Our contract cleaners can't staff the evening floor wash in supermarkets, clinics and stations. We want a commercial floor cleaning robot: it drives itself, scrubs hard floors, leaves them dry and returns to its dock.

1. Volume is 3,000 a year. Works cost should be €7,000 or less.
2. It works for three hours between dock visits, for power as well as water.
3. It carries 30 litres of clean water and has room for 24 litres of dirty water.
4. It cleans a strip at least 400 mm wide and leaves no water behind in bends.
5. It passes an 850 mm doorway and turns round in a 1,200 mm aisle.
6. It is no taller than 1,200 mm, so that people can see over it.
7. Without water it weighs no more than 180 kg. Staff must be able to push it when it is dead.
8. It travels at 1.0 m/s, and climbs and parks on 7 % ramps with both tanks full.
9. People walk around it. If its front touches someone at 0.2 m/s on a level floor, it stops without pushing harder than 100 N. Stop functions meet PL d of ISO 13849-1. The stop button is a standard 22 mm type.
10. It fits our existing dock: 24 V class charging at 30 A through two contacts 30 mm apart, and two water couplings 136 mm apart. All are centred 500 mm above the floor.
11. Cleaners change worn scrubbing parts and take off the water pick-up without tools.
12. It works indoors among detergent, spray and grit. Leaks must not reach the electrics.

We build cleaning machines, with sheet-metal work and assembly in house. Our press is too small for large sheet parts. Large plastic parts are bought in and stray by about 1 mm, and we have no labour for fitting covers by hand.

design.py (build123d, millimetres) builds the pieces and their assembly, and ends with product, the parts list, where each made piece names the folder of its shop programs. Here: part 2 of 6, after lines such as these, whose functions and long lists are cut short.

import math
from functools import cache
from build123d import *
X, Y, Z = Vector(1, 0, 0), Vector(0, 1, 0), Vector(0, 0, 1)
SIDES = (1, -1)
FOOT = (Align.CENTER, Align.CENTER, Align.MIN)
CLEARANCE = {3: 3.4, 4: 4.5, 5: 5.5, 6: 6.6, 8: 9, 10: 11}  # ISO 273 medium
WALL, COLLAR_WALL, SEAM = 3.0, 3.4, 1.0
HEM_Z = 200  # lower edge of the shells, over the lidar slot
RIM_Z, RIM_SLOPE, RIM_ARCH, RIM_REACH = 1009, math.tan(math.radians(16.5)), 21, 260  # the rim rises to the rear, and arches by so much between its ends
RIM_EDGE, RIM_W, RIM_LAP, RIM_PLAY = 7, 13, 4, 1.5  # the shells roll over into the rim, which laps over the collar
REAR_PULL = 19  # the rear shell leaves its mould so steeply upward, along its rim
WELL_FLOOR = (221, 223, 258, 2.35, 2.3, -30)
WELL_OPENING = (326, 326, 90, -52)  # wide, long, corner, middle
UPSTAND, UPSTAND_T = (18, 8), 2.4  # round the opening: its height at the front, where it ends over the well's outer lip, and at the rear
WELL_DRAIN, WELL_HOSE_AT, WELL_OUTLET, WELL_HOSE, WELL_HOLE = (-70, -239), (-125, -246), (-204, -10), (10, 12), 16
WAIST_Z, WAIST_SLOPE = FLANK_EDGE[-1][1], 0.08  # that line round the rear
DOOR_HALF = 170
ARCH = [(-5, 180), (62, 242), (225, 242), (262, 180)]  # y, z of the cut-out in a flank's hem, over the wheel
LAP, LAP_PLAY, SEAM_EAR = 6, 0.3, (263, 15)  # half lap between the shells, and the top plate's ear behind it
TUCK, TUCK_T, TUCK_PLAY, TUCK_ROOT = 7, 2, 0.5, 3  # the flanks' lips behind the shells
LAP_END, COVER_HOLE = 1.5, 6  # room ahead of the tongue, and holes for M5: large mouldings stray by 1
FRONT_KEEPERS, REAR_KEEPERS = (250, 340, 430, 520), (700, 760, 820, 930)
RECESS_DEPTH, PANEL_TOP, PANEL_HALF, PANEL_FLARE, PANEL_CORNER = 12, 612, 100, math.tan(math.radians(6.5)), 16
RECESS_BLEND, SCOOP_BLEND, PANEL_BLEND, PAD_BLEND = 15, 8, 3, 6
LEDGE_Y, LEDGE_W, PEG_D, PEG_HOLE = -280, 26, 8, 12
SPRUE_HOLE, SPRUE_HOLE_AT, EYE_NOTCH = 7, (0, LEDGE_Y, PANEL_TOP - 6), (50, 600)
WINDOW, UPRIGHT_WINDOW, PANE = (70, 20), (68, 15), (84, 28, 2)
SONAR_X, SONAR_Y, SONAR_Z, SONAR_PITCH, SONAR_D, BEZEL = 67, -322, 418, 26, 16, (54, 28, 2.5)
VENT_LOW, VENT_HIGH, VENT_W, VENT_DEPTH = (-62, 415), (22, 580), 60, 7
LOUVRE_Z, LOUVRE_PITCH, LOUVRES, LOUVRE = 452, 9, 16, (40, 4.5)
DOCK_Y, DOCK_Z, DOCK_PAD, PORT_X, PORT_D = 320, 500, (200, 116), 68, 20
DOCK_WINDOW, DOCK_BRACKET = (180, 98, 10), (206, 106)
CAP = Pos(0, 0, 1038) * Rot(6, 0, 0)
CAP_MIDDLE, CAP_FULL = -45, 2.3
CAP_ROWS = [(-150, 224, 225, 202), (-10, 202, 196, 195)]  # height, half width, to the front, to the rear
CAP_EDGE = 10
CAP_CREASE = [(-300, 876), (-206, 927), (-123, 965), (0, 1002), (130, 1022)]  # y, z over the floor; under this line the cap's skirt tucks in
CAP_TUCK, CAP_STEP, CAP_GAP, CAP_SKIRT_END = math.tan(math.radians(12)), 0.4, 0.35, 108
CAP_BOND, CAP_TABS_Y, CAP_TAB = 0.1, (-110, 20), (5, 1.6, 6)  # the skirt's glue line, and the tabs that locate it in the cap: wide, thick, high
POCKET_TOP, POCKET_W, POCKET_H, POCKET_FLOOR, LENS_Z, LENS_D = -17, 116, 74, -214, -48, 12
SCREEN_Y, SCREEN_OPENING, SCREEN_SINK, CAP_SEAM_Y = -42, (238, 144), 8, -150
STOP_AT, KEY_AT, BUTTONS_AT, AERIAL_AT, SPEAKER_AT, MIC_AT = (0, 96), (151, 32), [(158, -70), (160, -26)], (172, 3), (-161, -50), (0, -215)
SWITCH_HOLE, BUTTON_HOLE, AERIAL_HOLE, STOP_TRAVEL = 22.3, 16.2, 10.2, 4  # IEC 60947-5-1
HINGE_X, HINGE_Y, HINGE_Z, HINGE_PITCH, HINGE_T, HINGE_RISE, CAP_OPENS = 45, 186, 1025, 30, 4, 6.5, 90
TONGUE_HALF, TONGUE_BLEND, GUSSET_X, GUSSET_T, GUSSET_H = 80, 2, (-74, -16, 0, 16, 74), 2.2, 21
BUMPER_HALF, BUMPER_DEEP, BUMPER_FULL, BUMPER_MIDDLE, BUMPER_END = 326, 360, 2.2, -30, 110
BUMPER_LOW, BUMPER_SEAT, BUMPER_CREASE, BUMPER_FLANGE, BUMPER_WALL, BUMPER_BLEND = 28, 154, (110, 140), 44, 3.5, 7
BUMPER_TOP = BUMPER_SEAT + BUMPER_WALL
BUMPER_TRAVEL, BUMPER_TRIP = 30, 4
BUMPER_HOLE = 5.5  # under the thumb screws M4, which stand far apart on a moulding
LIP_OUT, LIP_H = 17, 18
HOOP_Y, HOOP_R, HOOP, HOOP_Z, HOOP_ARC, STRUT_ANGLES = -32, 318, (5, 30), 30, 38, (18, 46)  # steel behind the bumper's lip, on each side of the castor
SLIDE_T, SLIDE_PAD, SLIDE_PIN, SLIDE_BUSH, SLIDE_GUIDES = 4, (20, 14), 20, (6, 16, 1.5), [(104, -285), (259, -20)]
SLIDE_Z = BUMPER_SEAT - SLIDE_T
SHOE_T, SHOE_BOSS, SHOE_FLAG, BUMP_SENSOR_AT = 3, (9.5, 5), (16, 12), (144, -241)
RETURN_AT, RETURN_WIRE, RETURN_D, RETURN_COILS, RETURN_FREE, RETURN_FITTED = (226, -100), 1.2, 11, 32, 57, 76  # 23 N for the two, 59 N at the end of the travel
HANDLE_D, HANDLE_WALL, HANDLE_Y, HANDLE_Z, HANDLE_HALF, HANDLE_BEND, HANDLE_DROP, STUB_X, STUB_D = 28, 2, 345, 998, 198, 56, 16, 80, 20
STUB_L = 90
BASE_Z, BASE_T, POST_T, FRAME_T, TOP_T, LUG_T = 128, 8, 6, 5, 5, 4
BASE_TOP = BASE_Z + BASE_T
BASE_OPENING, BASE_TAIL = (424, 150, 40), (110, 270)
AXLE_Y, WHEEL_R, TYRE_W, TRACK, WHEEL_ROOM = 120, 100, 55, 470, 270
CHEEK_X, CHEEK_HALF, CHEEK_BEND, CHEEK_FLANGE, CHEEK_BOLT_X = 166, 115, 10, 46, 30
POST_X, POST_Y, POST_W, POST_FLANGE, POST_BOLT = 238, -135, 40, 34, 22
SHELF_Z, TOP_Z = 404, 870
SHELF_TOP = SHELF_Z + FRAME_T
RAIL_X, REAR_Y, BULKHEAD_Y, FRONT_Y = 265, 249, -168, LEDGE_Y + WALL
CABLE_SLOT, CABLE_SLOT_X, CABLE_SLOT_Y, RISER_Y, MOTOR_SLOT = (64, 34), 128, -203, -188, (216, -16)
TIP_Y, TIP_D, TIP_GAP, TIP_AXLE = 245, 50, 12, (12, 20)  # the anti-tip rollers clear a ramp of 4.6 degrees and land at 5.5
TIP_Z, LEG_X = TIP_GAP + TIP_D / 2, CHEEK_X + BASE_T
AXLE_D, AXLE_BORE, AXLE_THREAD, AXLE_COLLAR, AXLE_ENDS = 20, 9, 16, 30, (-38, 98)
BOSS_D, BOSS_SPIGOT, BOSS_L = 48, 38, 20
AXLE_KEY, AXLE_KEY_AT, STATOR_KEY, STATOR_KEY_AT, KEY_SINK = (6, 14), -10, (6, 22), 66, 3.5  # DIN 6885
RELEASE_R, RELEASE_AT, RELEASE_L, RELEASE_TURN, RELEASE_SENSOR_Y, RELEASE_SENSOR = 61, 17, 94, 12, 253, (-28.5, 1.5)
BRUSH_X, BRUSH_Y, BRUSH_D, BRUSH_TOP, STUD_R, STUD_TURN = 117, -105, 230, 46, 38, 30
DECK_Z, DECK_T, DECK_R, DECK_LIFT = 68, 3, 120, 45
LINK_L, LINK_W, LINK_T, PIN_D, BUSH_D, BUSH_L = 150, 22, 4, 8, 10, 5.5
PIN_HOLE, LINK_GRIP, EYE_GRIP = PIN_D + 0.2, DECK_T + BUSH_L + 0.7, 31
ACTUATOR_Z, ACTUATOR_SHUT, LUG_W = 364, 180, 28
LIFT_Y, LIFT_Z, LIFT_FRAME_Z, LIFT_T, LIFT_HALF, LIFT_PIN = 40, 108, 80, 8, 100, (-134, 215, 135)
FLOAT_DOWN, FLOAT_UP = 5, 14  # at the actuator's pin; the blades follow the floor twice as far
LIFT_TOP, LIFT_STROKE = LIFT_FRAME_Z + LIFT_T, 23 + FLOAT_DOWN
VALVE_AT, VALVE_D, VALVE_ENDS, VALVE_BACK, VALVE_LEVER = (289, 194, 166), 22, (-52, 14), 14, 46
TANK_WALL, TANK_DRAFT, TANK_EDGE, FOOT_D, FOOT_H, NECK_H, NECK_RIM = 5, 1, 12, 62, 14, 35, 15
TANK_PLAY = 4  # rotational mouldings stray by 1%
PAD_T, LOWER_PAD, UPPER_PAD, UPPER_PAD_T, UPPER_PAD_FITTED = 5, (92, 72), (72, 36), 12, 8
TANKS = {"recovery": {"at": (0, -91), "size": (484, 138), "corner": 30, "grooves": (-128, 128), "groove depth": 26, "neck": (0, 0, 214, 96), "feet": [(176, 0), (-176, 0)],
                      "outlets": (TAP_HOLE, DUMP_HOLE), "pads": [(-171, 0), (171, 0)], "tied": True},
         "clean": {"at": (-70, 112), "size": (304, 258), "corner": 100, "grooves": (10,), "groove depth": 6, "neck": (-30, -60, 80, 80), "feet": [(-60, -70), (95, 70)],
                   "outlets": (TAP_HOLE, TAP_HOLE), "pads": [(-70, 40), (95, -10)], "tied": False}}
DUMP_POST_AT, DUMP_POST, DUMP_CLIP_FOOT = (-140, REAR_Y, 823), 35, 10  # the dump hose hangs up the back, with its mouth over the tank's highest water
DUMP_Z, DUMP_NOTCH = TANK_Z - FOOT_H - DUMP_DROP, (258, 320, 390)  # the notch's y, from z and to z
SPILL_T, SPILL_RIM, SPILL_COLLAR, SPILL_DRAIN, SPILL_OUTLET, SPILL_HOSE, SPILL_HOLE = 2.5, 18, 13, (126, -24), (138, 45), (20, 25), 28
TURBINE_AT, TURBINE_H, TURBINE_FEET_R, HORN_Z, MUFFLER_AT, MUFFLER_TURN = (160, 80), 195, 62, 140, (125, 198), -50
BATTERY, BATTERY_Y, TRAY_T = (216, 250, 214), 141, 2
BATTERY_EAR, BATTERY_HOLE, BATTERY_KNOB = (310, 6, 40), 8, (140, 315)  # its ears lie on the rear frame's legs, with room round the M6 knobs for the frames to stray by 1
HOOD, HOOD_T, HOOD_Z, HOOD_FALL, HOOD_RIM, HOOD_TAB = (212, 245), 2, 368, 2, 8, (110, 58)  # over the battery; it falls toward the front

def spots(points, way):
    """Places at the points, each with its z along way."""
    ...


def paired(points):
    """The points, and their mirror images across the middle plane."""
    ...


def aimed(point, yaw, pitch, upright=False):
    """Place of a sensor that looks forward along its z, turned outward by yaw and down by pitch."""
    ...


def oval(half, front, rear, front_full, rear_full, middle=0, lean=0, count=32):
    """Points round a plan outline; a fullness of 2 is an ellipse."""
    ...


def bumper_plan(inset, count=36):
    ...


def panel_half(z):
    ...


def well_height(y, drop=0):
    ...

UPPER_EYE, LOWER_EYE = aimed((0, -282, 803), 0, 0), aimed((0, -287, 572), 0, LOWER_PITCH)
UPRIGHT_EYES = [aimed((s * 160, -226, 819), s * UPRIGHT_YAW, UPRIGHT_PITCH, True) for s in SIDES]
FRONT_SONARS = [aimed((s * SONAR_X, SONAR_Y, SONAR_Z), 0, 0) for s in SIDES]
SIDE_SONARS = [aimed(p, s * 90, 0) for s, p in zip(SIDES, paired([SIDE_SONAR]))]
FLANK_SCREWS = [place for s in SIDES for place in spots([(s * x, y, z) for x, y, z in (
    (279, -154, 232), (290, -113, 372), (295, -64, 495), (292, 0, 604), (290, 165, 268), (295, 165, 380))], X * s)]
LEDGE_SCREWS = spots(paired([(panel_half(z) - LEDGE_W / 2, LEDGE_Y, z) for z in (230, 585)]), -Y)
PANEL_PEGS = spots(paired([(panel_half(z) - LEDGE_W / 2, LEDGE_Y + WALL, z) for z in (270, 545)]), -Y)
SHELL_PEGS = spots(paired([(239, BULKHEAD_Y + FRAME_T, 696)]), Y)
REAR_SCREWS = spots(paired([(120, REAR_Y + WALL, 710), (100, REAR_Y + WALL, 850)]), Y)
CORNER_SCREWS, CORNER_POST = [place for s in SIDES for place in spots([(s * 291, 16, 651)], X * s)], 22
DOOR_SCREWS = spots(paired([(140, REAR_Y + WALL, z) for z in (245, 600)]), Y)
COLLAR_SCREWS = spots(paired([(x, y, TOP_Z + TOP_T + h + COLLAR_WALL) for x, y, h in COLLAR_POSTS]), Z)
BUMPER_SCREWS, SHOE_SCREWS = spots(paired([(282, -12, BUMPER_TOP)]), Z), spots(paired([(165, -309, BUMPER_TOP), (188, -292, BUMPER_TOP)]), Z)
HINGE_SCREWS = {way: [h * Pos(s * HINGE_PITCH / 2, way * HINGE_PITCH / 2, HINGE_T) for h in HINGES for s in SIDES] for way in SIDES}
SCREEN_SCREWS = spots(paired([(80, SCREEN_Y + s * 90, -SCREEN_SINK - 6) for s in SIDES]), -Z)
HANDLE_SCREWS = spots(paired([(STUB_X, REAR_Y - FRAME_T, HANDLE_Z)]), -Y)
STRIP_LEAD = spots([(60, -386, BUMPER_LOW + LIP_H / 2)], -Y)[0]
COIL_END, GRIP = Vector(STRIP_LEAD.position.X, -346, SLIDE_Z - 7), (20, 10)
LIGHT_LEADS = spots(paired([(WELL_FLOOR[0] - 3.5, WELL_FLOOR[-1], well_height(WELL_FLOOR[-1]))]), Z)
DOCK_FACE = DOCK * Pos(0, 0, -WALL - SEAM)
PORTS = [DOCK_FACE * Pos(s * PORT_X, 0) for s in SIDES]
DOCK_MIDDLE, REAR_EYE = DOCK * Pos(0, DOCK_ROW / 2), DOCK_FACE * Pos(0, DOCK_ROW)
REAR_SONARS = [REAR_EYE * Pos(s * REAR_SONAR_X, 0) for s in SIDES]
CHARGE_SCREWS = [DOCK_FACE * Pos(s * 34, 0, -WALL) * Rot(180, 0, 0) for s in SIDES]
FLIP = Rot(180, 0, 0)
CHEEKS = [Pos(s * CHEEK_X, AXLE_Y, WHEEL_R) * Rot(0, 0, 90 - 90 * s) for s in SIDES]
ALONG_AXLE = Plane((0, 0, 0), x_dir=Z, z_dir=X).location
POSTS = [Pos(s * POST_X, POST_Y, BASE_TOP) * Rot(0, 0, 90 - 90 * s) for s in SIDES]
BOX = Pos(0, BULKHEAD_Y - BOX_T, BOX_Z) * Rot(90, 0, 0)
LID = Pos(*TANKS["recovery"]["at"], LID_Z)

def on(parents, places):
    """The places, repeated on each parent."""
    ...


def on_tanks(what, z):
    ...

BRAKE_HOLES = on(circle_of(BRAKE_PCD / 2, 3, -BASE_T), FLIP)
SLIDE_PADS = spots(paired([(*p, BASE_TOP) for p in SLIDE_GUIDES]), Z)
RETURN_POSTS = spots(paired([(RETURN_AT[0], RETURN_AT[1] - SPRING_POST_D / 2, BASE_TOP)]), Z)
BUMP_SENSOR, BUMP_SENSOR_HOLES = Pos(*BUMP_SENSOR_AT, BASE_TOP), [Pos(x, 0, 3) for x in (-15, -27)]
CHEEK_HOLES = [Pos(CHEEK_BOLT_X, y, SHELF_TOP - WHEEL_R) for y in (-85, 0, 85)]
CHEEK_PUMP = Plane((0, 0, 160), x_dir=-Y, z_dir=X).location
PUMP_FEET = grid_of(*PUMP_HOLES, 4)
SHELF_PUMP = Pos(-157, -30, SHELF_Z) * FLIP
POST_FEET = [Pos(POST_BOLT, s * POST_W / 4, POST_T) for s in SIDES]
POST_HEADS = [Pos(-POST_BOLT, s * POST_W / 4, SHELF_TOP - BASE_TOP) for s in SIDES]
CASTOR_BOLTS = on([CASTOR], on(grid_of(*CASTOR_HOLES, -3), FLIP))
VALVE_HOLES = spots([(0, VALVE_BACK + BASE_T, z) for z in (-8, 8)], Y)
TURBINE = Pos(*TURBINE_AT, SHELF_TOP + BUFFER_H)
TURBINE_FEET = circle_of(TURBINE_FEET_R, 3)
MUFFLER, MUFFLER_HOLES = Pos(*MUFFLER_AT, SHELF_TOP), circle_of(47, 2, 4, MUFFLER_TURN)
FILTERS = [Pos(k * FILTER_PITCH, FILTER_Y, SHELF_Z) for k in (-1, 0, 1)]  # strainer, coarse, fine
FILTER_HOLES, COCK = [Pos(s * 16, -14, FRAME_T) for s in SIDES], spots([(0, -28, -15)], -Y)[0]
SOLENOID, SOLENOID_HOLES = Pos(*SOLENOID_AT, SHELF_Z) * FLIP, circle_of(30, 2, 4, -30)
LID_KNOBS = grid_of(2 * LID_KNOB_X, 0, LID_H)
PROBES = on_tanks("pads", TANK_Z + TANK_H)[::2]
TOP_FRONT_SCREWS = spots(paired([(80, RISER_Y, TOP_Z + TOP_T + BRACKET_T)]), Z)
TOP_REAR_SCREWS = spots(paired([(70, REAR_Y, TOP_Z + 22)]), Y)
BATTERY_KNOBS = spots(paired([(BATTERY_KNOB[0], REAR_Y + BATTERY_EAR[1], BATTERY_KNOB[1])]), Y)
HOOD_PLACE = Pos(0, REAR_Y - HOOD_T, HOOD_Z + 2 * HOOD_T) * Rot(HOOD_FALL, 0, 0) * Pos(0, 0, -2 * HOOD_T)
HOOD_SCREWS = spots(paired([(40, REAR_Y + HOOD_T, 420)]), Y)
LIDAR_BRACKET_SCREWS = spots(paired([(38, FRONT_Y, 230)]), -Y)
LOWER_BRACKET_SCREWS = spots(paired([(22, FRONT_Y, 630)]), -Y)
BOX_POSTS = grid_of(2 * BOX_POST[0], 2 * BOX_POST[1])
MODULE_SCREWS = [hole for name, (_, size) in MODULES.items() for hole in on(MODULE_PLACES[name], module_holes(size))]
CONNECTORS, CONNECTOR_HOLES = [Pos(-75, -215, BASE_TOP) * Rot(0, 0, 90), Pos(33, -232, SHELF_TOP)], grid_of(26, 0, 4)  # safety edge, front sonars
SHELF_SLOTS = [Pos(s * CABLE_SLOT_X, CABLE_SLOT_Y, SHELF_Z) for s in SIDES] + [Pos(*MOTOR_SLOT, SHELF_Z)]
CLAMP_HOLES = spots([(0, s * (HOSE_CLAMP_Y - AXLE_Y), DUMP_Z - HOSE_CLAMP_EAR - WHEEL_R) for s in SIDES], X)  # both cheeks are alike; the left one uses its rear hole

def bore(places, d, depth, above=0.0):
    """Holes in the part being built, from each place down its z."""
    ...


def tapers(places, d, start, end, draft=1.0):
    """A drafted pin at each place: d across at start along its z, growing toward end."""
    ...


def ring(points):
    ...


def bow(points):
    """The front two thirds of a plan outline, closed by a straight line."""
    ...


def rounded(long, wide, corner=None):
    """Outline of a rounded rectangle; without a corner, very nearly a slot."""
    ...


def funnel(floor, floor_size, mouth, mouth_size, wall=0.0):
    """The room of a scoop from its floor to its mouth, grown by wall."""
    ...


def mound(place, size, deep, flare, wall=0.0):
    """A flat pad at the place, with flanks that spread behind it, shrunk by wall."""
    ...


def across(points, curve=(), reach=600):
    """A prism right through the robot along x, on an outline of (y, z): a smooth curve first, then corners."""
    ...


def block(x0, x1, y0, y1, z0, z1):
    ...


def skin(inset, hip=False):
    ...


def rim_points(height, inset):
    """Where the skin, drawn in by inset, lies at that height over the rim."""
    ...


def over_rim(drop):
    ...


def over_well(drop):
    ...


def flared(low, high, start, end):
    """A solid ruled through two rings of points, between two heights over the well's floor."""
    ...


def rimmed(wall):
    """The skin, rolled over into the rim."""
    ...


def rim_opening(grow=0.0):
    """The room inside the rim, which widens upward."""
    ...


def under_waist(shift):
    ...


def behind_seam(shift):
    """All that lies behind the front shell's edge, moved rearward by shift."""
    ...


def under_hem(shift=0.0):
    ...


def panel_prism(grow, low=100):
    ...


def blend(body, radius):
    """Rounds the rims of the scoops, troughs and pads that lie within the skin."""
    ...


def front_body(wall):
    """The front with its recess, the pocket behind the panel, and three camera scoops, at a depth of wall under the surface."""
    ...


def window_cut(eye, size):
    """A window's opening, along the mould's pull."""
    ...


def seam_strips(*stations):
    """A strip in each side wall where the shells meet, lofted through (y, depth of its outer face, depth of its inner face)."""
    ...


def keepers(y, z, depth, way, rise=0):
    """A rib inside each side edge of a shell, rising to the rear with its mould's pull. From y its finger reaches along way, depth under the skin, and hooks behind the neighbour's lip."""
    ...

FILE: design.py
def make_front_shell():
    with BuildPart() as shell:
        add(front_body(0))
        add(front_body(WALL), mode=Mode.SUBTRACT)
        for beyond in (behind_seam(-SEAM / 2), rim_opening(), under_hem()):
            add(beyond, mode=Mode.SUBTRACT)
        add(panel_prism(-LEDGE_W, HEM_Z + 60), mode=Mode.SUBTRACT)  # way to the filters
        add(block(-EYE_NOTCH[0], EYE_NOTCH[0], LEDGE_Y - 1, LEDGE_Y + 4, 570, EYE_NOTCH[1]), mode=Mode.SUBTRACT)
        bore(LIDAR_BRACKET_SCREWS, 11, 1, WALL + 1)
        add([window_cut(UPPER_EYE, WINDOW), *(window_cut(eye, UPRIGHT_WINDOW) for eye in UPRIGHT_EYES)], mode=Mode.SUBTRACT)
        pegs = zip(tapers(SHELL_PEGS, PEG_D + 0.4, 3, -50, 0.55), tapers(SHELL_PEGS, 2.95, -51, 4, 0.55))  # they push into grommets, so that the shell comes off from the front
        add([peg.cut(core) & skin(WALL - 1) for peg, core in pegs])
        face = (WALL + LAP_PLAY) / 2 - 0.1
        tongues = seam_strips((-SEAM, face, WALL - 0.1), (LAP, face + 0.1, WALL - 0.2))
        add([tongue & block(-400, 400, -10, 10, WAIST_Z + TUCK + 2, RIM_Z - RIM_W - LAP_END) for tongue in tongues])
        roots = [(min(p.Y for p, _ in behind_seam(-TUCK - 2).find_intersection_points(Axis((0, 0, z), Y))), z) for z in FRONT_KEEPERS]
        add([rib for y, z in roots for rib in keepers(y, z, WALL + TUCK_T + 2 * TUCK_PLAY, 1)])
        bore(LEDGE_SCREWS, COVER_HOLE, WALL + 1, 1)
        bore(PANEL_PEGS, 14.6, 1, WALL + 1)
        bore(spots([SPRUE_HOLE_AT], -Y), SPRUE_HOLE, WALL + 1, 1)
    return shell.part


@cache
def panel_body(wall):
    scoop = funnel(LOWER_EYE, (84, 28, 12), aimed((0, -317, 538), 0, -5), (130, 112, 24), wall)
    body = skin(RECESS_DEPTH + wall).cut(scoop).fuse(*(mound(p, (58, 32, 15), 10, 8, wall) for p in FRONT_SONARS))
    return body if wall else blend(body, PANEL_BLEND)


def sonar_holes(places):
    bore([p * Pos(s * SONAR_PITCH / 2, 0) for p in places for s in SIDES], SONAR_D + 5, WALL + 1, 1)


def make_front_panel():
    with BuildPart() as panel:
        add(panel_body(0) & panel_prism(0, HEM_Z))
        add(panel_body(WALL), mode=Mode.SUBTRACT)
        add(window_cut(LOWER_EYE, WINDOW), mode=Mode.SUBTRACT)
        sonar_holes(FRONT_SONARS)
        pegs = zip(tapers(PANEL_PEGS, 13.6, 0, 60, 0.6), tapers(PANEL_PEGS, 7.4, 61, -1, 0.6))
        add([peg.cut(core) & skin(RECESS_DEPTH + WALL - 1) for peg, core in pegs])  # hollow pegs
        bore(PANEL_PEGS, 10.1, 1, 3)  # seats of the magnets
    return panel.part


@cache
def flank_body(wall):
    """The right side with its hip over the wheel, the vent's trough and the transducers' pad."""
    ramp = Plane((290 - wall, -78, HEM_Z), x_dir=(3, 158, 360), z_dir=Vector(3, 158, 360).cross(Vector(-1, -3, 0)))
    hip = skin(wall, True) & (ramp.location * block(-200, 600, -500, 500, -300, 0)) & block(200, 400, -110, 400, 0, 700)
    (y0, z0), (y1, z1) = VENT_LOW, VENT_HIGH
    long = math.dist(VENT_LOW, VENT_HIGH) + VENT_W
    along = lambda x: Plane((x, (y0 + y1) / 2, (z0 + z1) / 2), x_dir=(0, y1 - y0, z1 - z0), z_dir=X).location
    trough = funnel(along(280), (long - 22, VENT_W - 22), along(315), (long + 14, VENT_W + 14), wall).cut(skin(VENT_DEPTH + wall))
    body = skin(wall).fuse(hip).cut(trough).fuse(mound(SIDE_SONARS[0], (58, 32, 15), 22, 7, wall))
    return body if wall else blend(body, PAD_BLEND)


def within_flank(shift):
    """All that lies behind the front shell and under the rear shell, drawn in by shift."""
    return behind_seam(shift) & under_waist(-shift)


@cache
def make_right_flank():
    (y0, z0), (y1, z1) = VENT_LOW, VENT_HIGH
    screws = FLANK_SCREWS[:len(FLANK_SCREWS) // 2]
    with BuildPart() as flank:
        side = block(DOOR_HALF + SEAM / 2, 400, -400, 400, HEM_Z, 800).cut(Solid.extrude(Plane.YZ * outline(ARCH, 14), X * 500))
        add(flank_body(0) & (within_flank(SEAM / 2) & side))
        add(flank_body(WALL), mode=Mode.SUBTRACT)
        band = (skin(WALL - 1) & (within_flank(-TUCK) & side).cut(within_flank(SEAM + TUCK_ROOT))).cut(skin(WALL + TUCK_PLAY + TUCK_T))
        add(band.cut(block(100, 400, -400, 400, 180, 800).cut(within_flank(SEAM / 4), skin(WALL + TUCK_PLAY))))  # lip that tucks up behind both shells
        with BuildSketch(Plane.YZ.offset(RAIL_X)):
            heights = [LOUVRE_Z + k * LOUVRE_PITCH for k in range(LOUVRES)]
            with Locations(*[(y0 + (z - z0) * (y1 - y0) / (z1 - z0), z) for z in heights]):
                SlotOverall(*LOUVRE)
        extrude(amount=50, mode=Mode.SUBTRACT)
        for screw in screws:  # tubes that reach the side rail
            reach = screw.position.X - RAIL_X
            add(tapers([screw], 12, -reach, 0.4, 0.6))
            add(tapers([screw], COVER_HOLE, -reach - 1, 1, 0.6) + tapers([screw], 10.5, 0, 10, 5), mode=Mode.SUBTRACT)
        sonar_holes(SIDE_SONARS[:1])
    return flank.part


def make_left_flank():
    right = make_right_flank()
    with BuildPart() as flank:
        mirror(right, Plane.YZ)
        y, low, high = DUMP_NOTCH  # way of the dump hose
        with BuildSketch(Plane.YZ.offset(-DOOR_HALF)):
            add(outline([(y, low), (400, low), (400, high), (y, high)], 12))
        extrude(amount=-80, taper=-1, mode=Mode.SUBTRACT)
    return flank.part


@cache
def rear_body(wall):
    """The rear with its screw wells and the docking pad."""
    wells, flare = tapers(DOOR_SCREWS, 15 + 2 * wall, -wall, 100, 2), 70 * math.tan(math.radians(REAR_PULL))
    upright = lambda screw, y, z: Plane(screw.position + (0, y, z), x_dir=Z, z_dir=Y).location
    wells += [funnel(upright(p, 0, 0), (16 + wall / 2, 15 + wall / 2), upright(p, 70, flare / 2), (21 + flare, 20), wall) for p in REAR_SCREWS]  # open to the driver and along the pull
    return rimmed(wall).cut(*wells, funnel(DOCK_MIDDLE, (*DOCK_PAD, 15), DOCK_MIDDLE * Pos(0, 0, 20), (DOCK_PAD[0] + 24, DOCK_PAD[1] + 24, 27), wall))


def moulded_rear_shell():
    face = (WALL - LAP_PLAY) / 2 - 0.1
    with BuildPart() as shell:
        add(rear_body(0) & block(-400, 400, SEAM / 2, 400, 500, 1150).cut(under_waist(SEAM / 2)))
        add([rear_body(WALL), rim_opening()], mode=Mode.SUBTRACT)
        rebates = seam_strips((0, face, 2 * WALL), (LAP + LAP_END, face + 0.1, 2 * WALL))
        add([rebate & across([(-1, 500), (-1, RIM_Z - RIM_W), (9, RIM_Z - RIM_W + 3), (9, 500)]) for rebate in rebates], mode=Mode.SUBTRACT)
        add([rib for z in REAR_KEEPERS for rib in keepers(LAP + LAP_END + 0.5, z, WALL - 0.1, -1, REAR_PULL)])
    return shell.part


def make_rear_shell():
    moulding = moulded_rear_shell()
    with BuildPart() as shell:
        add(moulding)
        bore(CORNER_SCREWS, CLEARANCE[5], WALL + 2, 1)
        bore(REAR_SCREWS, COVER_HOLE, WALL + 1, 1)
        bore(HANDLE_SCREWS, STUB_D + 2, 60)
        bore(spots([DUMP_POST_AT], -Y), 12, DUMP_POST)
    return shell.part


def make_rear_door():
    with BuildPart() as door:
        add(rear_body(0) & (block(SEAM / 2 - DOOR_HALF, DOOR_HALF - SEAM / 2, 100, 400, HEM_Z, 800) & under_waist(-SEAM / 2)))
        add(rear_body(WALL), mode=Mode.SUBTRACT)
        bore(DOOR_SCREWS, COVER_HOLE, WALL + 1, 1)
        with BuildSketch(Plane(DOCK_MIDDLE)):  # the dock's fittings stay on the frame when the door comes off
            RectangleRounded(*DOCK_WINDOW)
        extrude(amount=WALL + 1, both=True, mode=Mode.SUBTRACT)
    return door.part


@cache
def well_room(wall):
    """The well in which the cap stands, with the hinges' pad and four screw wells, grown by wall."""
    half, front, rear, *rest = WELL_FLOOR
    floor = [Vector(x, y, well_height(y)) for x, y in oval(half + wall, front + wall, rear + 1.3 * wall, *rest)]
    well = flared(floor, rim_points(-WALL - RIM_PLAY, RIM_W - RIM_LAP + COLLAR_WALL - wall), -wall, 48)
    pad = mound(Pos(0, HINGE_Y + 17, HINGE_Z), (156, 32, 6), 22, 1.5, wall * 1.1)
    return well.cut(pad).fuse(*tapers(COLLAR_SCREWS, 13 + 2 * wall, -wall, 32, 2))


def well_opening(grow, drop=0.0):
    """The room inside the upstand, grown by grow and ending drop under its top."""
    wide, long, corner, middle = WELL_OPENING
    room = Solid.make_loft([Pos(0, middle, z) * rounded(wide + 2 * out, long + 2 * out, corner + out) for z, out in ((TOP_Z, grow + 2), (HINGE_Z, grow))], True)
    top = [(y, well_height(y, drop) + high) for y, high in zip((middle - long / 2 - 6, middle + long / 2 + 6), UPSTAND)]
    return room & across(top + [(y, 800) for y, _ in top[::-1]])


def make_collar():
    """It lines the well, and ends under the shells' rim."""
    inserts, drain = [p * Pos(0, 0, -HINGE_T) for p in HINGE_SCREWS[1]], [Pos(*WELL_DRAIN, well_height(WELL_DRAIN[1]))]
    with BuildPart() as collar:
        add(well_room(COLLAR_WALL).cut(over_rim(WALL + RIM_PLAY)))
        add(well_room(0), mode=Mode.SUBTRACT)
        add(well_opening(UPSTAND_T) & over_well(1))
        add(well_opening(0, -1), mode=Mode.SUBTRACT)
        add(tapers(drain, WELL_HOSE[0], -22, -COLLAR_WALL / 2, 0.6))
        add(tapers(drain, 6.2, 3, -23, 0.6), mode=Mode.SUBTRACT)
        add(tapers(inserts, 11, -11, -2))
        add(tapers(inserts, 5.7, -9.5, 1, 0.5), mode=Mode.SUBTRACT)  # undersize, for the inserts' knurls to melt into
        bore(COLLAR_SCREWS, CLEARANCE[5], WALL + 1, 1)
        add(tapers(LIGHT_LEADS, 4, -7, 2), mode=Mode.SUBTRACT)
    return collar.part


@cache
def cap_body(wall):
    (low, *wide), (high, *narrow) = CAP_ROWS
    section = lambda z, sizes, inset: ring([(x, y, z) for x, y in oval(*(v - inset for v in sizes), CAP_FULL, CAP_FULL, CAP_MIDDLE)])
    turns = [math.radians(a) for a in (10, 30, 50, 70, 90)]
    edge = [section(high + (CAP_EDGE - wall) * math.sin(a), narrow, CAP_EDGE - (CAP_EDGE - wall) * math.cos(a)) for a in turns]
    return Solid.make_loft([section(low, wide, wall), edge[0]], True).fuse(Solid.make_loft(edge))


def under_crease(shift=0.0):
    """All that lies under the cap's crease, which rises from the front to the hinges."""
    return across([(400, HINGE_Z - WALL + shift), (400, 700), (CAP_CREASE[0][0], 700)], [(y, z + shift) for y, z in CAP_CREASE])


def crease_height(y):
    return max(p.Z for p, _ in under_crease().find_intersection_points(Axis((0, y, 0), Z)))


def before_hinges():
    """All that lies ahead of the ends of the cap's skirt."""
    return across([(-400, 800), (CAP_SKIRT_END - 10, 800), (CAP_SKIRT_END + 5, 1100), (-400, 1100)])


@cache
def cap_skirt_body(wall):
    """From the crease it leans inward, down to the well's floor."""
    low, high = ([(CAP * Pos(x, y, z)).position for x, y in oval(*(v - CAP_STEP - wall for v in sizes), CAP_FULL, CAP_FULL, CAP_MIDDLE)] for z, *sizes in CAP_ROWS)
    under = under_crease()
    crease = [max((p for p, _ in under.find_intersection_points(Axis(a, b - a))), key=lambda p: p.Z) for a, b in zip(low, high)]
    tucked = [p - Z + Z.cross(crease[(k + 1) % len(crease)] - crease[k - 1]).normalized() * CAP_TUCK for k, p in enumerate(crease)]
    return flared(tucked, crease, -2, 50)


def make_cap_skirt():
    wide, t, high = CAP_TAB
    with BuildPart() as skirt:
        add(cap_skirt_body(0) & (under_crease(-CAP_BOND) & over_well(-CAP_GAP) & before_hinges()))
        add(cap_skirt_body(WALL), mode=Mode.SUBTRACT)
        tip = skirt.part.bounding_box().min.Y - 0.1
        add(block(-3, 3, tip, tip + 2, crease_height(tip) - 2.5, HINGE_Z) & under_crease(-1.5 * CAP_BOND))  # a flat for the gate
        for y in CAP_TABS_Y:
            z = crease_height(y)
            x = max(p.X for p, _ in cap_skirt_body(WALL).find_intersection_points(Axis((0, y, z), X)))
            foot = well_height(y) + 2 - z
            section = [(0, -0.6), (-2, high), (0.2 - wide, high), (-wide - 0.6, foot), (1 + foot * CAP_TUCK, foot), (1, -0.6)]
            tab = Solid.make_loft([Wire.make_polygon([(x + u, y + s * (t / 2 - 0.012 * v), z + v) for u, v in section]) for s in SIDES], True)
            add([tab, tab.mirror(Plane.YZ)])
    return skirt.part


def pocket_room(grow):
    """The D-shaped pocket in the cap's front."""
    def outline(y, inset):
        half, top, low = POCKET_W / 2 - inset, POCKET_TOP - inset / 2 + grow / 2, POCKET_TOP - POCKET_H + inset
        corners = [Vector(half, y, low + half), Vector(half, y, top), Vector(-half, y, top), Vector(-half, y, low + half)]
        face = Face(Wire([Edge.make_three_point_arc(corners[-1], (0, y, low), corners[0]), *(Edge.make_line(a, b) for a, b in zip(corners, corners[1:]))]))
        return face.fillet_2d(8 + grow, face.vertices().group_by(Axis.Z)[-1]).outer_wire()
    return Solid.make_loft([outline(POCKET_FLOOR - 66 + grow, -4 - grow), outline(POCKET_FLOOR + grow, 10 - grow)], True)


def gusset(x, *rows):
    """A rib at the cap's hinge tongue, from its root to its tip: (height over the tongue, y from, y to) of each."""
    return CAP.inverse() * Solid.make_loft([Pos(x, (y0 + y1) / 2, HINGE_Z + z) * Wire.make_rect(t, y1 - y0) for (z, y0, y1), t in zip(rows, (GUSSET_T, GUSSET_T - 0.7))], True)

def make_cap():
    on_top = lambda points: [Pos(p) for p in points]
    with BuildPart() as cap:
        add(cap_body(0))
        add(CAP.inverse() * block(-TONGUE_HALF, TONGUE_HALF, 132, HINGE_Y - 3, HINGE_Z - 2 * WALL, HINGE_Z))  # tongue for the hinges
        fillet(cap.edges().sort_by_distance((CAP.inverse() * Pos(0, 150, HINGE_Z)).position)[0], TONGUE_BLEND)
        add([gusset(x, (-1, 128, HINGE_Y - 4), (GUSSET_H, 128, 135)) for x in GUSSET_X])  # they carry the hinges' torque into the wall
        add([cap_body(WALL), CAP.inverse() * under_crease(), pocket_room(2.1)], mode=Mode.SUBTRACT)
        add([gusset(x, (GUSSET_H + 7, 110, 152), (-2, 138, 152)) & cap_body(WALL - 1) for x in GUSSET_X])  # and these on into the roof
        with BuildSketch(Plane.XY.offset(-1)):  # frame round the screen
            with Locations((0, SCREEN_Y)):
                RectangleRounded(SCREEN_OPENING[0] + 7, SCREEN_OPENING[1] + 7, 7)
        extrude(amount=1 - SCREEN_SINK, taper=2)
        add(funnel(Pos(0, SCREEN_Y, -SCREEN_SINK - 1), (*SCREEN_OPENING, 4), Pos(0, SCREEN_Y, 1), (SCREEN_OPENING[0] + 3, SCREEN_OPENING[1] + 3, 5)), mode=Mode.SUBTRACT)
        add(tapers(SCREEN_SCREWS, 6.5, -2, -SCREEN_SINK - 4))
        add(tapers(SCREEN_SCREWS, 2.2, -SCREEN_SINK - 3, -1, 0.5), mode=Mode.SUBTRACT)
        add(across([(CAP_SEAM_Y - 1.4, 0.5), (CAP_SEAM_Y - 0.5, -0.8), (CAP_SEAM_Y + 0.5, -0.8), (CAP_SEAM_Y + 1.4, 0.5)]), mode=Mode.SUBTRACT)
        for points, d in (([STOP_AT, KEY_AT], SWITCH_HOLE), (BUTTONS_AT, BUTTON_HOLE), ([AERIAL_AT], AERIAL_HOLE), ([MIC_AT], 7)):
            bore(on_top(points), d, WALL + 1, 1)
        bore([Pos(SPEAKER_AT) * p for r, n in ((6, 6), (12, 12)) for p in PolarLocations(r, n).local_locations], 2.5, WALL + 1, 1)
        bore([Pos((CAP.inverse() * p * Pos(0, 0, -HINGE_T - WALL / 2)).position) for p in HINGE_SCREWS[-1]], 6, WALL, WALL)
    return cap.part


def make_camera_pocket():
    with BuildPart() as pocket:
        add(pocket_room(2) & cap_body(-1))
        add(pocket_room(0), mode=Mode.SUBTRACT)
        bore(spots([(0, POCKET_FLOOR, LENS_Z)], -Y), LENS_D + 0.2, 3, 1)
    return pocket.part


@cache
def bumper_body(wall):
    """An upright band under a chamfer that is broad at the front and narrow at the sides."""
    low, crease, top = [], [], []
    for k, (x, y) in enumerate(bumper_plan(0)):
        share = min(max((y + 215) / 80, 0), 1)
        z = BUMPER_CREASE[0] + (BUMPER_CREASE[1] - BUMPER_CREASE[0]) * share * share * (3 - 2 * share)
        low.append((*bumper_plan(wall - 1)[k], -10))
        crease.append((*bumper_plan(wall - 1 + (z + 10) / 40)[k], z - wall / 4))
        top.append((*bumper_plan(0.7 * wall + 3 + 0.38 * (BUMPER_TOP - z))[k], BUMPER_TOP - wall))
    body = Solid.make_loft([bow(low), bow(crease), bow(top)], True)
    return body.fillet(BUMPER_BLEND - wall, body.edges().group_by(Axis.Z)[-1].sort_by(Axis.Y)[:1])


def bumper_beyond(shift=0.0):
    """All that lies under the bumper and behind its raked ends."""
    return across([(-500, BUMPER_LOW + shift), (BUMPER_END - 10 - shift, BUMPER_LOW + shift), (BUMPER_END + 10 - shift, 290), (500, 290), (500, -100), (-500, -100)])


def moulded_bumper():
    opening = Solid.extrude(Face(ring([(x, y, BASE_TOP) for x, y in bumper_plan(BUMPER_FLANGE)])), Z * 50).fuse(block(-400, 400, 0, 200, BASE_TOP, 200))
    with BuildPart() as bumper:
        add(bumper_body(0).cut(bumper_beyond()))
        add(bumper_body(BUMPER_WALL), mode=Mode.SUBTRACT)
        add(opening & block(-WHEEL_ROOM, WHEEL_ROOM, -400, 400, 0, 300), mode=Mode.SUBTRACT)
        add(tapers(SHOE_SCREWS, SHOE_BOSS[0], -BUMPER_WALL - SHOE_BOSS[1], 1 - BUMPER_WALL))  # they push into the slide's forks
        add(tapers(BUMPER_SCREWS, BUMPER_HOLE, 1, -10, 0.6) + tapers(SHOE_SCREWS, CLEARANCE[4], 1, -10, 0.6), mode=Mode.SUBTRACT)
    return bumper.part


def make_bumper():
    moulding = moulded_bumper()
    with BuildPart() as bumper:
        add(moulding)
        bore([STRIP_LEAD], 5, 8, 3)
    return bumper.part


def make_switch_strip():
    """The bumper's lip: a rubber safety edge, with a groove between its foot and its bead."""
    section = [(0, 0.1), (0, LIP_OUT - 5), (3, LIP_OUT - 1), (7, LIP_OUT), (11, LIP_OUT - 2), (11.5, LIP_OUT - 4), (9, LIP_OUT - 5.5), (12.5, LIP_OUT - 7), (LIP_H, 2), (LIP_H, 0.1 - LIP_H / 40)]
    rings = [ring([(x, y, BUMPER_LOW + z) for x, y in bumper_plan(-out)]) for z, out in section]
    with BuildPart() as strip:
        add(Solid.make_loft(rings[1:-1], True))
        add([Solid.make_loft([rings[0], rings[-1]], True), block(-400, 400, BUMPER_END - 12, 500, 0, 100)], mode=Mode.SUBTRACT)
    return strip.part


def make_cord_grip():
    """It takes the coiled lead's pull off the safety edge when the bumper is drawn forward."""
    (wide, long), high = GRIP, BUMPER_SEAT - COIL_END.Z
    with BuildPart() as grip:
        add([block(-wide / 2, wide / 2, -long, 0, high - 2, high), block(-4, 4, -long, 0, -4, high)])
        bore(spots([(0, 0, 0)], Y), 3, long)
    return grip.part


def make_bezel():
    eyes = [Pos(s * SONAR_PITCH / 2, 0) for s in SIDES]
    with BuildPart() as bezel:
        with BuildSketch():
            SlotOverall(*BEZEL[:2])
        extrude(amount=BEZEL[2])
        fillet(bezel.edges().group_by(Axis.Z)[-1], 1.5)
        add(tapers(eyes, SONAR_D + 4, -6, 0, 2))
        add(tapers(eyes, SONAR_D + 0.1, BEZEL[2], -7, 0.5), mode=Mode.SUBTRACT)
    return bezel.part


def make_pane():
    with BuildPart() as pane:
        with BuildSketch():
            SlotOverall(*PANE[:2])
        extrude(amount=PANE[2])
    return pane.part


def make_handle():
    with BuildPart() as handle:
        with BuildLine(Plane.XZ) as path:
            low = -HANDLE_BEND - HANDLE_DROP
            FilletPolyline((-HANDLE_HALF, low), (-HANDLE_HALF, 0), (HANDLE_HALF, 0), (HANDLE_HALF, low), radius=HANDLE_BEND)
        with BuildSketch(Plane((-HANDLE_HALF, 0, low))):
            Circle(HANDLE_D / 2)
            Circle(HANDLE_D / 2 - HANDLE_WALL, mode=Mode.SUBTRACT)
        sweep(path=path.wire())
        bore(spots(paired([(STUB_X, -HANDLE_D / 2, 0)]), -Y), STUB_D + 0.2, 9)
    return handle.part


def make_handle_stub():
    with BuildPart() as stub:
        Cylinder(STUB_D / 2, STUB_L, align=FOOT)
        bore([FLIP], 8, 18)
        bore([FLIP], 6.8, 23)
    return stub.part


# ---------------------------------------------------------------- chassis and upper frame

def flange(start, end, out, side, t, leg, angle=90, radius=None):
    """A bend and its straight leg. The flat ends from start to end on the face toward which it folds; it runs along out and folds toward side."""
    start, r, a = Vector(start), radius or t, math.radians(angle)
    at = lambda reach, turn: start + side * r + (out * math.sin(turn) - side * math.cos(turn)) * reach
    run = (out * math.cos(a) + side * math.sin(a)) * leg
    corners = [at(r, a), at(r, a) + run, at(r + t, a) + run, at(r + t, a)]
    edges = [Edge.make_three_point_arc(at(v, 0), at(v, a / 2), at(v, a)) for v in (r, r + t)]
    edges += [Edge.make_line(p, q) for p, q in [*zip(corners, corners[1:]), (at(r, 0), at(r + t, 0))]]
    return Solid.extrude(Face(Wire(edges)), Vector(end) - start)


def outline(points, corner=0.0):
    """A flat face with rounded corners, for a sketch."""
    face = Face(Wire.make_polygon(points))
    face = face if face.normal_at().Z > 0 else Face(Wire.make_polygon(points[::-1]))
    return face.fillet_2d(corner, face.vertices()) if corner else face


def both_sides(points):
    return points + [(-x, y) for x, y in reversed(points)]


def turned(points, arc=360):
    """A profile of (radius, z) revolved about z; a third figure rounds that corner."""
    face = Face(Wire.make_polygon([(p[0], 0, p[1]) for p in points]))
    for r, z, corner in (p for p in points if len(p) > 2):
        face = face.fillet_2d(corner, face.vertices().sort_by_distance((r, 0, z))[:1])
    return Solid.revolve(face, arc, Axis.Z)


def make_base_plate():
    inner, front, (tail, end) = CHEEK_X - BASE_T, AXLE_Y - CHEEK_HALF, BASE_TAIL
    with BuildPart() as plate:
        with BuildSketch(Plane.XY.offset(BASE_Z)):
            with BuildLine():
                ThreePointArc((222, -247), (0, -338), (-222, -247))
                for s in SIDES:
                    ThreePointArc((s * 222, -247), (s * 272, -155), (s * 290, front))
                Polyline(*both_sides([(290, front), (inner, front), (inner, 148), (tail, 148), (tail, end)]))
            make_face()
            with Locations((0, BRUSH_Y - 2)):
                RectangleRounded(*BASE_OPENING, mode=Mode.SUBTRACT)
        extrude(amount=BASE_T, dir=Z)
        bore(CASTOR_BOLTS, 8, 15)
        bore(on(POSTS, POST_FEET) + SLIDE_PADS + RETURN_POSTS, 6, 15)
        bore(on([BUMP_SENSOR], BUMP_SENSOR_HOLES) + on(CONNECTORS[:1], CONNECTOR_HOLES), 4, 15)
        for outlet, (_, d) in ((SPILL_OUTLET, SPILL_HOSE), (WELL_OUTLET, WELL_HOSE)):
            bore([Pos(*outlet, BASE_TOP)], d + 1, BASE_T)
    return plate.part


def make_bumper_slide():
    """A horseshoe that carries the bumper and gives way rearward on four guides; the ends of its slots are the stops."""
    x, y = RETURN_AT[0], RETURN_AT[1] + RETURN_FITTED
    outer = [(288, -3), (288, -130), (249, -226), (199, -288), (150, -324), (96, -344)]
    inner = [(x - 8, -3), (x - 8, y), (246, y), (246, -185), (158, -280), (130, -280), (120, -270), (88, -270), (74, -304)]
    with BuildPart() as slide:
        with BuildSketch(Plane.XY.offset(SLIDE_Z)):
            add(outline(both_sides(inner[::-1] + outer), 3))
            with Locations(*paired([(u, v - BUMPER_TRAVEL / 2) for u, v in SLIDE_GUIDES])):
                SlotOverall(BUMPER_TRAVEL + BUSH_D, BUSH_D + 0.5, rotation=90, mode=Mode.SUBTRACT)
            with Locations(*[(p.position.X, p.position.Y - 15) for p in SHOE_SCREWS]):
                SlotCenterToCenter(30, SHOE_BOSS[0] + 0.8, rotation=90, mode=Mode.SUBTRACT)
            with Locations(*paired([(x, y + SLIDE_T + 2.5)])):  # eyes for the springs' hooks
                Circle(2.5, mode=Mode.SUBTRACT)
        extrude(amount=SLIDE_T)
        bore(BUMPER_SCREWS, 4, 10)
    return slide.part


def make_bumper_shoe():
    """It hooks under the slide. Its flag lies over the sensor only while the bumper is fitted and not pushed in."""
    (x, y), (wide, long), ((x0, y0, _), (x1, y1, _)) = BUMP_SENSOR_AT, SHOE_FLAG, (p.position for p in SHOE_SCREWS[:2])
    flag = [(x - wide / 2, y - BUMPER_TRIP + long), (x - wide / 2, y - BUMPER_TRIP), (x0 - 7, y - BUMPER_TRIP)]
    with BuildPart() as shoe:
        with BuildSketch():
            add(outline([(x0 - 7, y0 - 7), (x0 + 3, y0 - 7), (x1 + 7, y1 - 4), (x1 + 7, y1 + 8), (x0 + 8, flag[0][1]), *flag], 2))
            with Locations((x0, y0), (x1, y1)):
                Circle(2, mode=Mode.SUBTRACT)
        extrude(amount=SHOE_T / 2, both=True)
    return shoe.part


def make_return_spring():
    with BuildPart() as spring:
        Cylinder(RETURN_D / 2, RETURN_FITTED, align=FOOT)
        Hole(RETURN_D / 2 - RETURN_WIRE)
    return spring.part


def make_bumper_hoop():
    """After a blow that uses up the slide's travel, the bumper's lip lies on this."""
    t, high = HOOP
    with BuildPart() as hoop:
        add(turned([(HOOP_R, 0), (HOOP_R + t, 0), (HOOP_R + t, high), (HOOP_R, high)], HOOP_ARC))
    return hoop.part


def make_hoop_strut():
    with BuildPart() as strut:
        with BuildSketch(Plane.XZ):
            add(outline([(HOOP_R, HOOP_Z), (HOOP_R, HOOP_Z + HOOP[1]), (HOOP_R - 18, BASE_Z), (HOOP_R - 54, BASE_Z), (HOOP_R - 12, HOOP_Z)]))
        extrude(amount=FRAME_T / 2, both=True)
    return strut.part


def make_tip_leg():
    with BuildPart() as leg:
        with BuildSketch(Plane.YZ):
            add(outline([(196, 178), (196, 124), (TIP_Y - 13, TIP_Z - 15), (TIP_Y + 15, TIP_Z - 15), (TIP_Y + 21, 140), (TIP_Y + 21, 178)], 5))
            with Locations((TIP_Y, TIP_Z)):
                Circle(5, mode=Mode.SUBTRACT)
            with Locations((RELEASE_SENSOR_Y, WHEEL_R)):
                Circle(4, mode=Mode.SUBTRACT)
        extrude(amount=BASE_T / 2, both=True)
    return leg.part


def make_dock_bracket():
    half, y = DOCK_BRACKET[0] / 2, DOCK_FACE.position.Y - WALL
    low, high = (DOCK_MIDDLE.position.Z - s * DOCK_BRACKET[1] / 2 for s in SIDES)
    with BuildPart() as bracket:
        add(block(-half, half, y, y + WALL, low, high))
        add([flange((s * half, y, low), (s * half, y, high), X * s, -Y, WALL, y - WALL - REAR_Y) for s in SIDES])
        bore(CHARGE_SCREWS, CLEARANCE[4], WALL + 1, 1)
        bore([*PORTS, DOCK_FACE, REAR_EYE], PORT_D + 0.4, WALL + 1, 1)
        sonar_holes(REAR_SONARS)
    return bracket.part


def make_cheek():
    top, sill = SHELF_Z - WHEEL_R - BASE_T - CHEEK_BEND, BASE_Z - WHEEL_R - 8
    with BuildPart() as cheek:
        with BuildSketch(Plane.YZ):
            add(outline(both_sides([(54, -42), (85, sill + 4), (CHEEK_HALF, sill + 4), (CHEEK_HALF, top)])))
            Circle(BOSS_SPIGOT / 2 + 0.1, mode=Mode.SUBTRACT)
        extrude(amount=-BASE_T)
        add(flange((0, -CHEEK_HALF, top), (0, CHEEK_HALF, top), Z, X, BASE_T, CHEEK_FLANGE - CHEEK_BEND, radius=CHEEK_BEND))
        bore(on([ALONG_AXLE], BRAKE_HOLES), CLEARANCE[5], BASE_T)
        bore(on([CHEEK_PUMP], PUMP_FEET), 4, 12)
        bore(CLAMP_HOLES, 6, BASE_T)
        bore(CHEEK_HOLES, 8, FRAME_T + BASE_T)
    return cheek.part


def make_axle_boss():
    r = AXLE_D / 2
    with BuildPart() as boss:
        add(turned([(r, -BOSS_L), (BOSS_D / 2, -BOSS_L), (BOSS_D / 2, -BASE_T), (BOSS_SPIGOT / 2, -BASE_T), (BOSS_SPIGOT / 2, -0.5), (BOSS_SPIGOT / 2 - 0.5, 0), (r + 0.5, 0), (r, -0.5)]))
        add(block(0, r + 2.8, -AXLE_KEY[0] / 2, AXLE_KEY[0] / 2, -BOSS_L, 0), mode=Mode.SUBTRACT)
    return boss.part


def make_post():
    t, high, half = POST_T, SHELF_Z - BASE_TOP, POST_W / 2
    with BuildPart() as post:
        add(block(-t / 2, t / 2, -half, half, 2 * t, high - 2 * t))
        for s, z in ((1, 2 * t), (-1, high - 2 * t)):
            add(flange((s * t / 2, -half, z), (s * t / 2, half, z), Z * -s, X * s, t, POST_FLANGE - 1.5 * t))
        bore(POST_FEET, CLEARANCE[6], t)
        bore(POST_HEADS, 6, FRAME_T + t)
    return post.part


def lug(high, t, hole=PIN_HOLE, over=0, under=0):
    """An eye at the origin whose foot lies at x = high. Its hole is drawn out by over, away from the foot, and by under, toward it."""
    with BuildPart() as eye:
        with BuildSketch():
            with Locations((-over, 0)):
                Circle(LUG_W / 2)
                Rectangle(high + over, LUG_W, align=(Align.MIN, Align.CENTER))
            with Locations(((under - over) / 2, 0)):
                SlotCenterToCenter(over + under, hole, mode=Mode.SUBTRACT) if under else Circle(hole / 2, mode=Mode.SUBTRACT)
        extrude(amount=t / 2, both=True)
    return eye.part


def make_actuator_lug():
    return lug(SHELF_Z - ACTUATOR_Z, LUG_T)


def make_float_lug():
    return lug(LIFT_PIN[2] - LIFT_TOP, LUG_T, over=FLOAT_DOWN, under=FLOAT_UP)


def make_lift_ear():
    return lug(LIFT_Z - LIFT_TOP, LUG_T, BUSH_D)


def make_hinge_lug():
    return lug(BASE_Z - LIFT_Z, DECK_T)


def make_valve_bracket():
    """An arm behind the tyre, which carries the drain valve."""
    with BuildPart() as bracket:
        add(block(LEG_X - VALVE_AT[0], VALVE_D / 2, VALVE_BACK, VALVE_BACK + BASE_T, -VALVE_ENDS[1], VALVE_ENDS[1]))
        fillet(bracket.edges().filter_by(Axis.Y).group_by(Axis.X)[-1], 6)
        bore(VALVE_HOLES, CLEARANCE[5], BASE_T)
    return bracket.part


def make_battery_tray():
    half, front, end = BATTERY[0] / 2, BATTERY_Y - BATTERY[1] / 2, BASE_TAIL[1] - 4
    with BuildPart() as tray:
        top = BASE_TOP + TRAY_T
        add(block(-half, half, front, end, BASE_TOP, top))
        add([flange((s * half, front, top), (s * half, end, top), X * s, Z, TRAY_T, 18) for s in SIDES])
        add(flange((20 - half, front, top), (half - 20, front, top), -Y, Z, TRAY_T, 18))
    return tray.part


def make_battery_hood():
    """It hangs from the rear frame between the water joints and the battery, and sheds drips ahead of it."""
    half, t, rear, front, (tab, high) = HOOD[0] / 2, HOOD_T, 0, -HOOD[1], HOOD_TAB
    with BuildPart() as hood:
        add(block(-half, half, front, rear, 0, t))
        add([flange((s * half, front, t), (s * half, rear, t), X * s, Z, t, HOOD_RIM) for s in SIDES])
        add(flange((-tab / 2, rear, t), (tab / 2, rear, t), Y, Z, t, high, 90 - HOOD_FALL))
        bore(on([HOOD_PLACE.inverse()], HOOD_SCREWS), CLEARANCE[5], t + 1, 1)
    return hood.part


def make_shelf():
    side = RAIL_X - FRAME_T
    with BuildPart() as shelf:
        with BuildSketch(Plane.XY.offset(SHELF_Z)):
            add(outline(both_sides([(190, FRONT_Y + FRAME_T), (side, -170), (side, 185), (220, REAR_Y - FRAME_T)]), 8))
            with Locations(*[(p.position.X, p.position.Y) for p in SHELF_SLOTS]):
                RectangleRounded(*CABLE_SLOT, 8, mode=Mode.SUBTRACT)
        extrude(amount=FRAME_T)
        bore(on_tanks("feet", SHELF_TOP)[1::2], FOOT_D + 1.5, FRAME_T)  # one foot locates each tank, the other has room
        bore(on_tanks("feet", SHELF_TOP)[::2], FOOT_D + 2 * TANK_PLAY, FRAME_T)
        bore([MUFFLER], 44, FRAME_T)
        bore([Pos(*SPILL_DRAIN, SHELF_TOP)], SPILL_HOLE, FRAME_T)
        bore([Pos(*WELL_HOSE_AT, SHELF_TOP)], WELL_HOLE, FRAME_T)
        bore(on(CHEEKS, CHEEK_HOLES), CLEARANCE[8], FRAME_T)
        bore(on(POSTS, POST_HEADS) + on([TURBINE], TURBINE_FEET), CLEARANCE[6], 20)
        bore(on(FILTERS, FILTER_HOLES), CLEARANCE[5], FRAME_T)
        bore(on([SHELF_PUMP], PUMP_FEET) + on([SOLENOID], SOLENOID_HOLES) + on([MUFFLER], MUFFLER_HOLES) + on(CONNECTORS[1:], CONNECTOR_HOLES), 4, 10)
    return shelf.part


def make_bulkhead():
    top = TOP_Z - 2 * FRAME_T
    with BuildPart() as wall:
        with BuildSketch(Plane.XZ.offset(-BULKHEAD_Y)):
            add(outline(both_sides([(251, SHELF_TOP), (251, 710), (212, top - 8), (105, top - 8), (105, top), (55, top), (55, top - 8)])))
        extrude(amount=-FRAME_T)
        add([flange((s * 55, BULKHEAD_Y, top), (s * 105, BULKHEAD_Y, top), Z, -Y, FRAME_T, 28) for s in SIDES])
        bore(TOP_FRONT_SCREWS, 5, 12)
        bore(on([BOX], BOX_POSTS), 4, 12)
        bore(on([BOX], MODULE_SCREWS), 10, 12)  # room for the box's clinch nuts
        bore(SHELL_PEGS, PEG_HOLE, FRAME_T)
    return wall.part


def make_front_frame():
    inner = lambda z: (panel_half(z) - LEDGE_W, z)
    with BuildPart() as frame:
        with BuildSketch(Plane.XZ.offset(-FRONT_Y)):
            add(outline(both_sides([(panel_half(z) + 3, z) for z in (212, 642)]), 8))
            add(outline(both_sides([inner(HEM_Z + 60), inner(570), (EYE_NOTCH[0], 570), EYE_NOTCH]), 5), mode=Mode.SUBTRACT)
        extrude(amount=-FRAME_T)
        bore(LEDGE_SCREWS, 5, 10)
        bore(LIDAR_BRACKET_SCREWS + LOWER_BRACKET_SCREWS, CLEARANCE[4], FRAME_T)
    return frame.part


def make_rear_frame():
    with BuildPart() as frame:
        with BuildSketch(Plane.XZ.offset(-REAR_Y)):
            add(outline(both_sides([(120, SHELF_Z - 6), (120, 228), (160, 228), (160, 800), (98, HANDLE_Z + 14)]), 6))
            for z, size in ((560, (210, 240, 20)), (900, (64, 90, 20))):
                with Locations((0, z)):
                    RectangleRounded(*size, mode=Mode.SUBTRACT)
        extrude(amount=FRAME_T)
        bore(REAR_SCREWS + DOOR_SCREWS + HOOD_SCREWS, 5, 10)
        bore(spots([DUMP_POST_AT], Y) + BATTERY_KNOBS, 6, BATTERY_EAR[1] + FRAME_T)
        bore(TOP_REAR_SCREWS, CLEARANCE[5], FRAME_T)
        bore(HANDLE_SCREWS, CLEARANCE[8], FRAME_T)
    return frame.part


def make_side_rail():
    with BuildPart() as rail:
        with BuildSketch(Plane.YZ):
            add(outline([(-170, 218), (180, 218), (180, 420), (30, 600), (30, 664), (4, 664), (-10, 618), (-78, 502), (-128, 376)], 8))
            add(outline([(-130, 248), (145, 248), (145, 378), (-92, 378)], 12), mode=Mode.SUBTRACT)
            add(outline([(-66, 438), (125, 438), (8, 580)], 12), mode=Mode.SUBTRACT)
            with Locations(*[(p.position.Y, p.position.Z) for p in FLANK_SCREWS + CORNER_SCREWS if p.position.X > 0]):
                Circle(2.5, mode=Mode.SUBTRACT)
        extrude(amount=FRAME_T / 2, both=True)
    return rail.part

def make_top_plate():
    rear, top, (reach, ear) = REAR_Y - FRAME_T - 2 * TOP_T, TOP_Z + TOP_T, SEAM_EAR
    with BuildPart() as plate:
        with BuildSketch(Plane.XY.offset(TOP_Z)):
            add(outline(both_sides([(105, -214), (105, -172), (212, -172), (212, -ear - 15), (reach, -ear), (reach, ear), (212, ear + 15), (212, 165),
                                    (160, rear - 6), (105, rear - 6), (105, rear), (38, rear), (38, rear - 16)])))
            for tank in TANKS.values():
                x, y, long, wide = tank["neck"]
                add(Pos(tank["at"]) * Pos(x, y) * neck_face(long, wide, TANK_PLAY / 2), mode=Mode.SUBTRACT)
            with Locations((0, RISER_Y)):
                RectangleRounded(*CABLE_SLOT, 8, mode=Mode.SUBTRACT)
            with Locations(Pos(TURBINE_AT) * Pos(-16, -26)):  # way of the air hose
                SlotOverall(110, 56, rotation=57, mode=Mode.SUBTRACT)
        extrude(amount=TOP_T)
        add([flange((s * 38, rear, top), (s * 105, rear, top), Y, Z, TOP_T, 26) for s in SIDES])
        bore(TOP_REAR_SCREWS, 5, 10)
        bore(COLLAR_SCREWS + on([LID], LID_KNOBS), 5, 140)
        bore(TOP_FRONT_SCREWS, CLEARANCE[5], 8)
        bore(PROBES, 30, 0, UPPER_PAD_FITTED + TOP_T)
        bore([Pos(*SPILL_DRAIN, top)], SPILL_HOLE, TOP_T)
    return plate.part
